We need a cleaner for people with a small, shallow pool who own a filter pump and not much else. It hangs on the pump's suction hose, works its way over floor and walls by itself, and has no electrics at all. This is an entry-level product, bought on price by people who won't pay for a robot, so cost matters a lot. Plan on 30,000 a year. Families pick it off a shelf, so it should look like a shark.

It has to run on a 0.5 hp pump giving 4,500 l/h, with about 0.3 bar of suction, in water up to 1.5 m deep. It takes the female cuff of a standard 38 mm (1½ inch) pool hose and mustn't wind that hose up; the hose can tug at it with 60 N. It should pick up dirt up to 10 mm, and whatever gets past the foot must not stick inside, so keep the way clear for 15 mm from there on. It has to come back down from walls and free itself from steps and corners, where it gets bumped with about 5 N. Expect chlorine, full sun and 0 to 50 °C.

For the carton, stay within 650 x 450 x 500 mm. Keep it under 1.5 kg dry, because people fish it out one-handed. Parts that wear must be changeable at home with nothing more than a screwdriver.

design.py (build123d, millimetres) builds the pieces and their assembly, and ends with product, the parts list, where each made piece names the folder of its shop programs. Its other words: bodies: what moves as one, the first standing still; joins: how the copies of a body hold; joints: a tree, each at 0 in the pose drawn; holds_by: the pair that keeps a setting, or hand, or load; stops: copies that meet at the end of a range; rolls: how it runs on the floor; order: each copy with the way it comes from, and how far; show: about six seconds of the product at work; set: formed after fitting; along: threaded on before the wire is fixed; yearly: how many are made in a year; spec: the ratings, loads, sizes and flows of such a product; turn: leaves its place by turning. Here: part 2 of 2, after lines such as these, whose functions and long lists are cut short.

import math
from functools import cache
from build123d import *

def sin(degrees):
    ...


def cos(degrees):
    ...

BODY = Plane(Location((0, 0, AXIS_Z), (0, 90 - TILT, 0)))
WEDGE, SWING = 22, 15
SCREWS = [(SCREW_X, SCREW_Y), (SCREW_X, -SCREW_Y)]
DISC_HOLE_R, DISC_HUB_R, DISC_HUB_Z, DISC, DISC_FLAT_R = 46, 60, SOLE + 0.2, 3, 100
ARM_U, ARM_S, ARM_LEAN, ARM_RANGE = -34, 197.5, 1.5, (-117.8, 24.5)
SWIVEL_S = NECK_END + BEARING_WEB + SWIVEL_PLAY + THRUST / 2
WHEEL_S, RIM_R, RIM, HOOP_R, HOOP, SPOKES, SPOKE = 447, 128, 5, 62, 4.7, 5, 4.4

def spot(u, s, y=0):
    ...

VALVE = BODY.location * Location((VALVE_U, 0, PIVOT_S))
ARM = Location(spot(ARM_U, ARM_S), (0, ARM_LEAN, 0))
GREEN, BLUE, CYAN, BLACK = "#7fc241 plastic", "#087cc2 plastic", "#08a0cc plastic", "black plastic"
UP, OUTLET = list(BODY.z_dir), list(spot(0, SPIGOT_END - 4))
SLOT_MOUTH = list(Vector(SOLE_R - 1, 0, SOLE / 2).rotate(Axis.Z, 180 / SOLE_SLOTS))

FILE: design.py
def made(name, material, finish):
    return {name: {"folder": name.lower().replace(" ", "_"), "material": material, "finish": finish}}


product = {
    "name": "Hydraulic suction pool cleaner",
    "yearly": 30000,
    "pieces": {
        **made("Body left", "ASA", GREEN),
        **made("Body right", "ASA", GREEN),
        **made("Dividing wall", "ASA", BLACK),
        **made("Ballast", "stainless steel 316", "stainless steel"),
        **made("Ballast cap", "ASA", GREEN),
        **made("Foot flange", "ASA", GREEN),
        **made("Valve chamber", "ASA", BLACK),
        **made("Hammer", "TPU", "#e8e4d8 plastic"),
        **made("Baffle plate", "ASA", BLACK),
        **made("Foot ring", "ASA", BLUE),
        "Foot screw": {"bought": "TAPPING 2.9x9.5", "material": "stainless steel 316", "finish": "stainless steel"},
        **made("Foot pad", "TPU", BLUE),
        **made("Disc", "TPU", BLUE),
        **made("Float arm", "PP", BLUE),
        "Float pin": {"bought": "centre-grooved pin ISO 8742 3x16 A4", "material": "stainless steel 316", "finish": "stainless steel"},
        "Float top": {"folder": "float_top", "material": "PP", "finish": BLUE, "set": True},  # its step takes its shape in the weld
        **made("Bearing ring", "HDPE", "white plastic"),
        **made("Hose spigot", "PP", CYAN),
        **made("Swivel collar", "PP", CYAN),
        **made("Deflector", "PP", CYAN),
    },
    "bodies": {
        "body": ["Body left-1", "Body right-1"],
        "disc": ["Disc-1"],
        "hammer": ["Hammer-1"],
        "float": ["Float arm-1", "Float top-1"],
        "deflector": ["Deflector-1"],
        "swivel": ["Hose spigot-1"],
    },
    # The ASA mouldings are solvent-welded with a gap-filling cement, as pool pipework is; each sits in a lap, a seat or a spigot.
    "joins": [
        ["Body left-1", "Body right-1", "glue"],
        ["Valve chamber-1", "Body left-1", "glue"],
        ["Valve chamber-1", "Body right-1", "glue"],
        ["Dividing wall-1", "Body left-1", "glue"],
        ["Dividing wall-1", "Body right-1", "glue"],
        ["Dividing wall-1", "Valve chamber-1", "glue"],
        ["Ballast cap-1", "Body right-1", "glue"],
        ["Ballast cap-2", "Body left-1", "glue"],
        ["Foot flange-1", "Body left-1", "glue"],
        ["Foot flange-1", "Body right-1", "glue"],
        ["Foot flange-1", "Valve chamber-1", "glue"],
        ["Foot ring-1", "Foot flange-1", "glue"],
        ["Foot pad-1", "Foot ring-1", "snap"],
        ["Swivel collar-1", "Body left-1", "snap"],
        ["Swivel collar-1", "Body right-1", "snap"],
        ["Float top-1", "Float arm-1", "weld"],  # ultrasonic, a shear joint all round, drawn as it is after the melt
        ["Float pin-1", "Body left-1", "press"],
        ["Float pin-1", "Body right-1", "press"],
        ["Deflector-1", "Swivel collar-1", "snap"],  # it snaps on and then turns freely under the barbs
    ],
    # No axis has a motor: the flow throws the hammer, buoyancy lifts the float, and floor, wall and hose turn the rest.
    "joints": [
        {"name": "disc", "type": "hinge", "on": "body", "moves": "disc", "at": [0, 0, DISC_HUB_Z], "axis": [0, 0, 1]},
        {"name": "hammer", "type": "hinge", "on": "body", "moves": "hammer", "at": list(VALVE.position), "axis": [0, 1, 0],
         "range": [0, SWING], "holds_by": "load"},
        {"name": "float", "type": "hinge", "on": "body", "moves": "float", "at": list(ARM.position), "axis": [0, 1, 0],
         "range": list(ARM_RANGE), "holds_by": "load"},
        {"name": "deflector", "type": "hinge", "on": "body", "moves": "deflector", "at": list(spot(0, WHEEL_S)), "axis": UP},
        {"name": "swivel", "type": "hinge", "on": "body", "moves": "swivel", "at": list(spot(0, SWIVEL_S)), "axis": UP},
    ],
    # It has no wheels: each beat of the hammer slides it a step over the floor
    "rolls": {"along": [1, 0, 0], "wheels": []},
    "stops": [
        {"joint": "hammer", "at": 0, "between": ["Hammer-1", "Valve chamber-1"]},
        {"joint": "hammer", "at": SWING, "between": ["Hammer-1", "Valve chamber-1"]},
        {"joint": "float", "at": ARM_RANGE[0], "between": ["Float arm-1", "Body right-1"]},
        {"joint": "float", "at": ARM_RANGE[1], "between": ["Float arm-1", "Body right-1"]},
    ],
    "order": [
        {"put": ["Body left-1"]},
        {"put": ["Valve chamber-1"], "from": [0, -1, 0], "travel": 80},
        {"put": ["Dividing wall-1"], "from": [0, -1, 0], "travel": 80},
        {"put": ["Body right-1"], "from": [0, -1, 0], "travel": 60},
        {"put": ["Ballast cap-2"], "from": [0, 1, 0], "travel": 40},
        {"put": ["Ballast-1"], "from": [0, -1, 0], "travel": 70},
        {"put": ["Ballast cap-1"], "from": [0, -1, 0], "travel": 40},
        {"put": ["Foot flange-1"], "from": [0, 0, -1], "travel": 30},
        {"put": ["Foot ring-1"], "from": [0, 0, -1], "travel": 20},
        {"put": ["Hammer-1"], "turn": {"at": list(VALVE.position), "axis": [0, 1, 0], "angle": SWING - 2}, "from": list(-BODY.z_dir), "travel": 160},
        {"put": ["Baffle plate-1"], "from": [0, 0, -1], "travel": 50},
        {"put": [f"Foot screw-{k + 1}" for k in range(len(SCREWS))], "from": [0, 0, -1], "travel": 20},
        {"put": ["Bearing ring-1"], "from": UP, "travel": 20},
        {"put": ["Hose spigot-1"], "from": UP, "travel": 20},
        {"put": ["Bearing ring-2"], "from": UP, "travel": 60},
        {"put": ["Swivel collar-1"], "from": UP, "travel": 80},
        {"put": ["Deflector-1"], "from": UP, "travel": 50},
        {"group": "float", "steps": [
            {"put": ["Float arm-1"]},
            {"put": ["Float top-1"], "from": [sin(ARM_LEAN), 0, cos(ARM_LEAN)], "travel": 20}]},
        {"put": ["@float"], "from": list(-BODY.x_dir), "travel": 40},
        {"put": ["Float pin-1"], "from": [0, -1, 0], "travel": 30},
        {"put": ["Disc-1"], "from": [0, 0, -1], "travel": 40},
        {"put": ["Foot pad-1"], "from": [0, 0, -1], "travel": 30},
    ],
    "spec": {
        "size": [588, 393, 445],
        "grams": 1200,
        "depth_m": 1.5,
        "use": "outdoor, wet, under water",
        "celsius": [0, 50],
        "loads": [{"on": "Hose spigot-1", "newtons": 60, "way": UP}, {"on": "Deflector-1", "newtons": 5, "way": [-1, 0, 0]}],
        # The pressure is suction. All water comes over the floor: dirt of 10 mm passes the sole's slots, as the soft disc lifts over it,
        # and from the foot's bore on the way is clear for 15 mm with the hammer on either seat.
        "flows": [{"of": "water", "bar": 0.3, "in": inlet, "out": OUTLET, "open": {"hammer": angle}, "bore": bore}
                  for inlet, bore in ((SLOT_MOUTH, 10), ([0, 0, 6], 15)) for angle in (0, SWING)],
    },
    "show": [{"move": {"hammer": SWING * (beat % 2), "disc": 8 * beat, "float": round(-30 * (1 - cos(15 * beat))), "deflector": 15 * beat,
                       "swivel": -10 * beat, "roll": 12 * beat}, "seconds": 0.25, "steady": True} for beat in range(1, 25)],
}
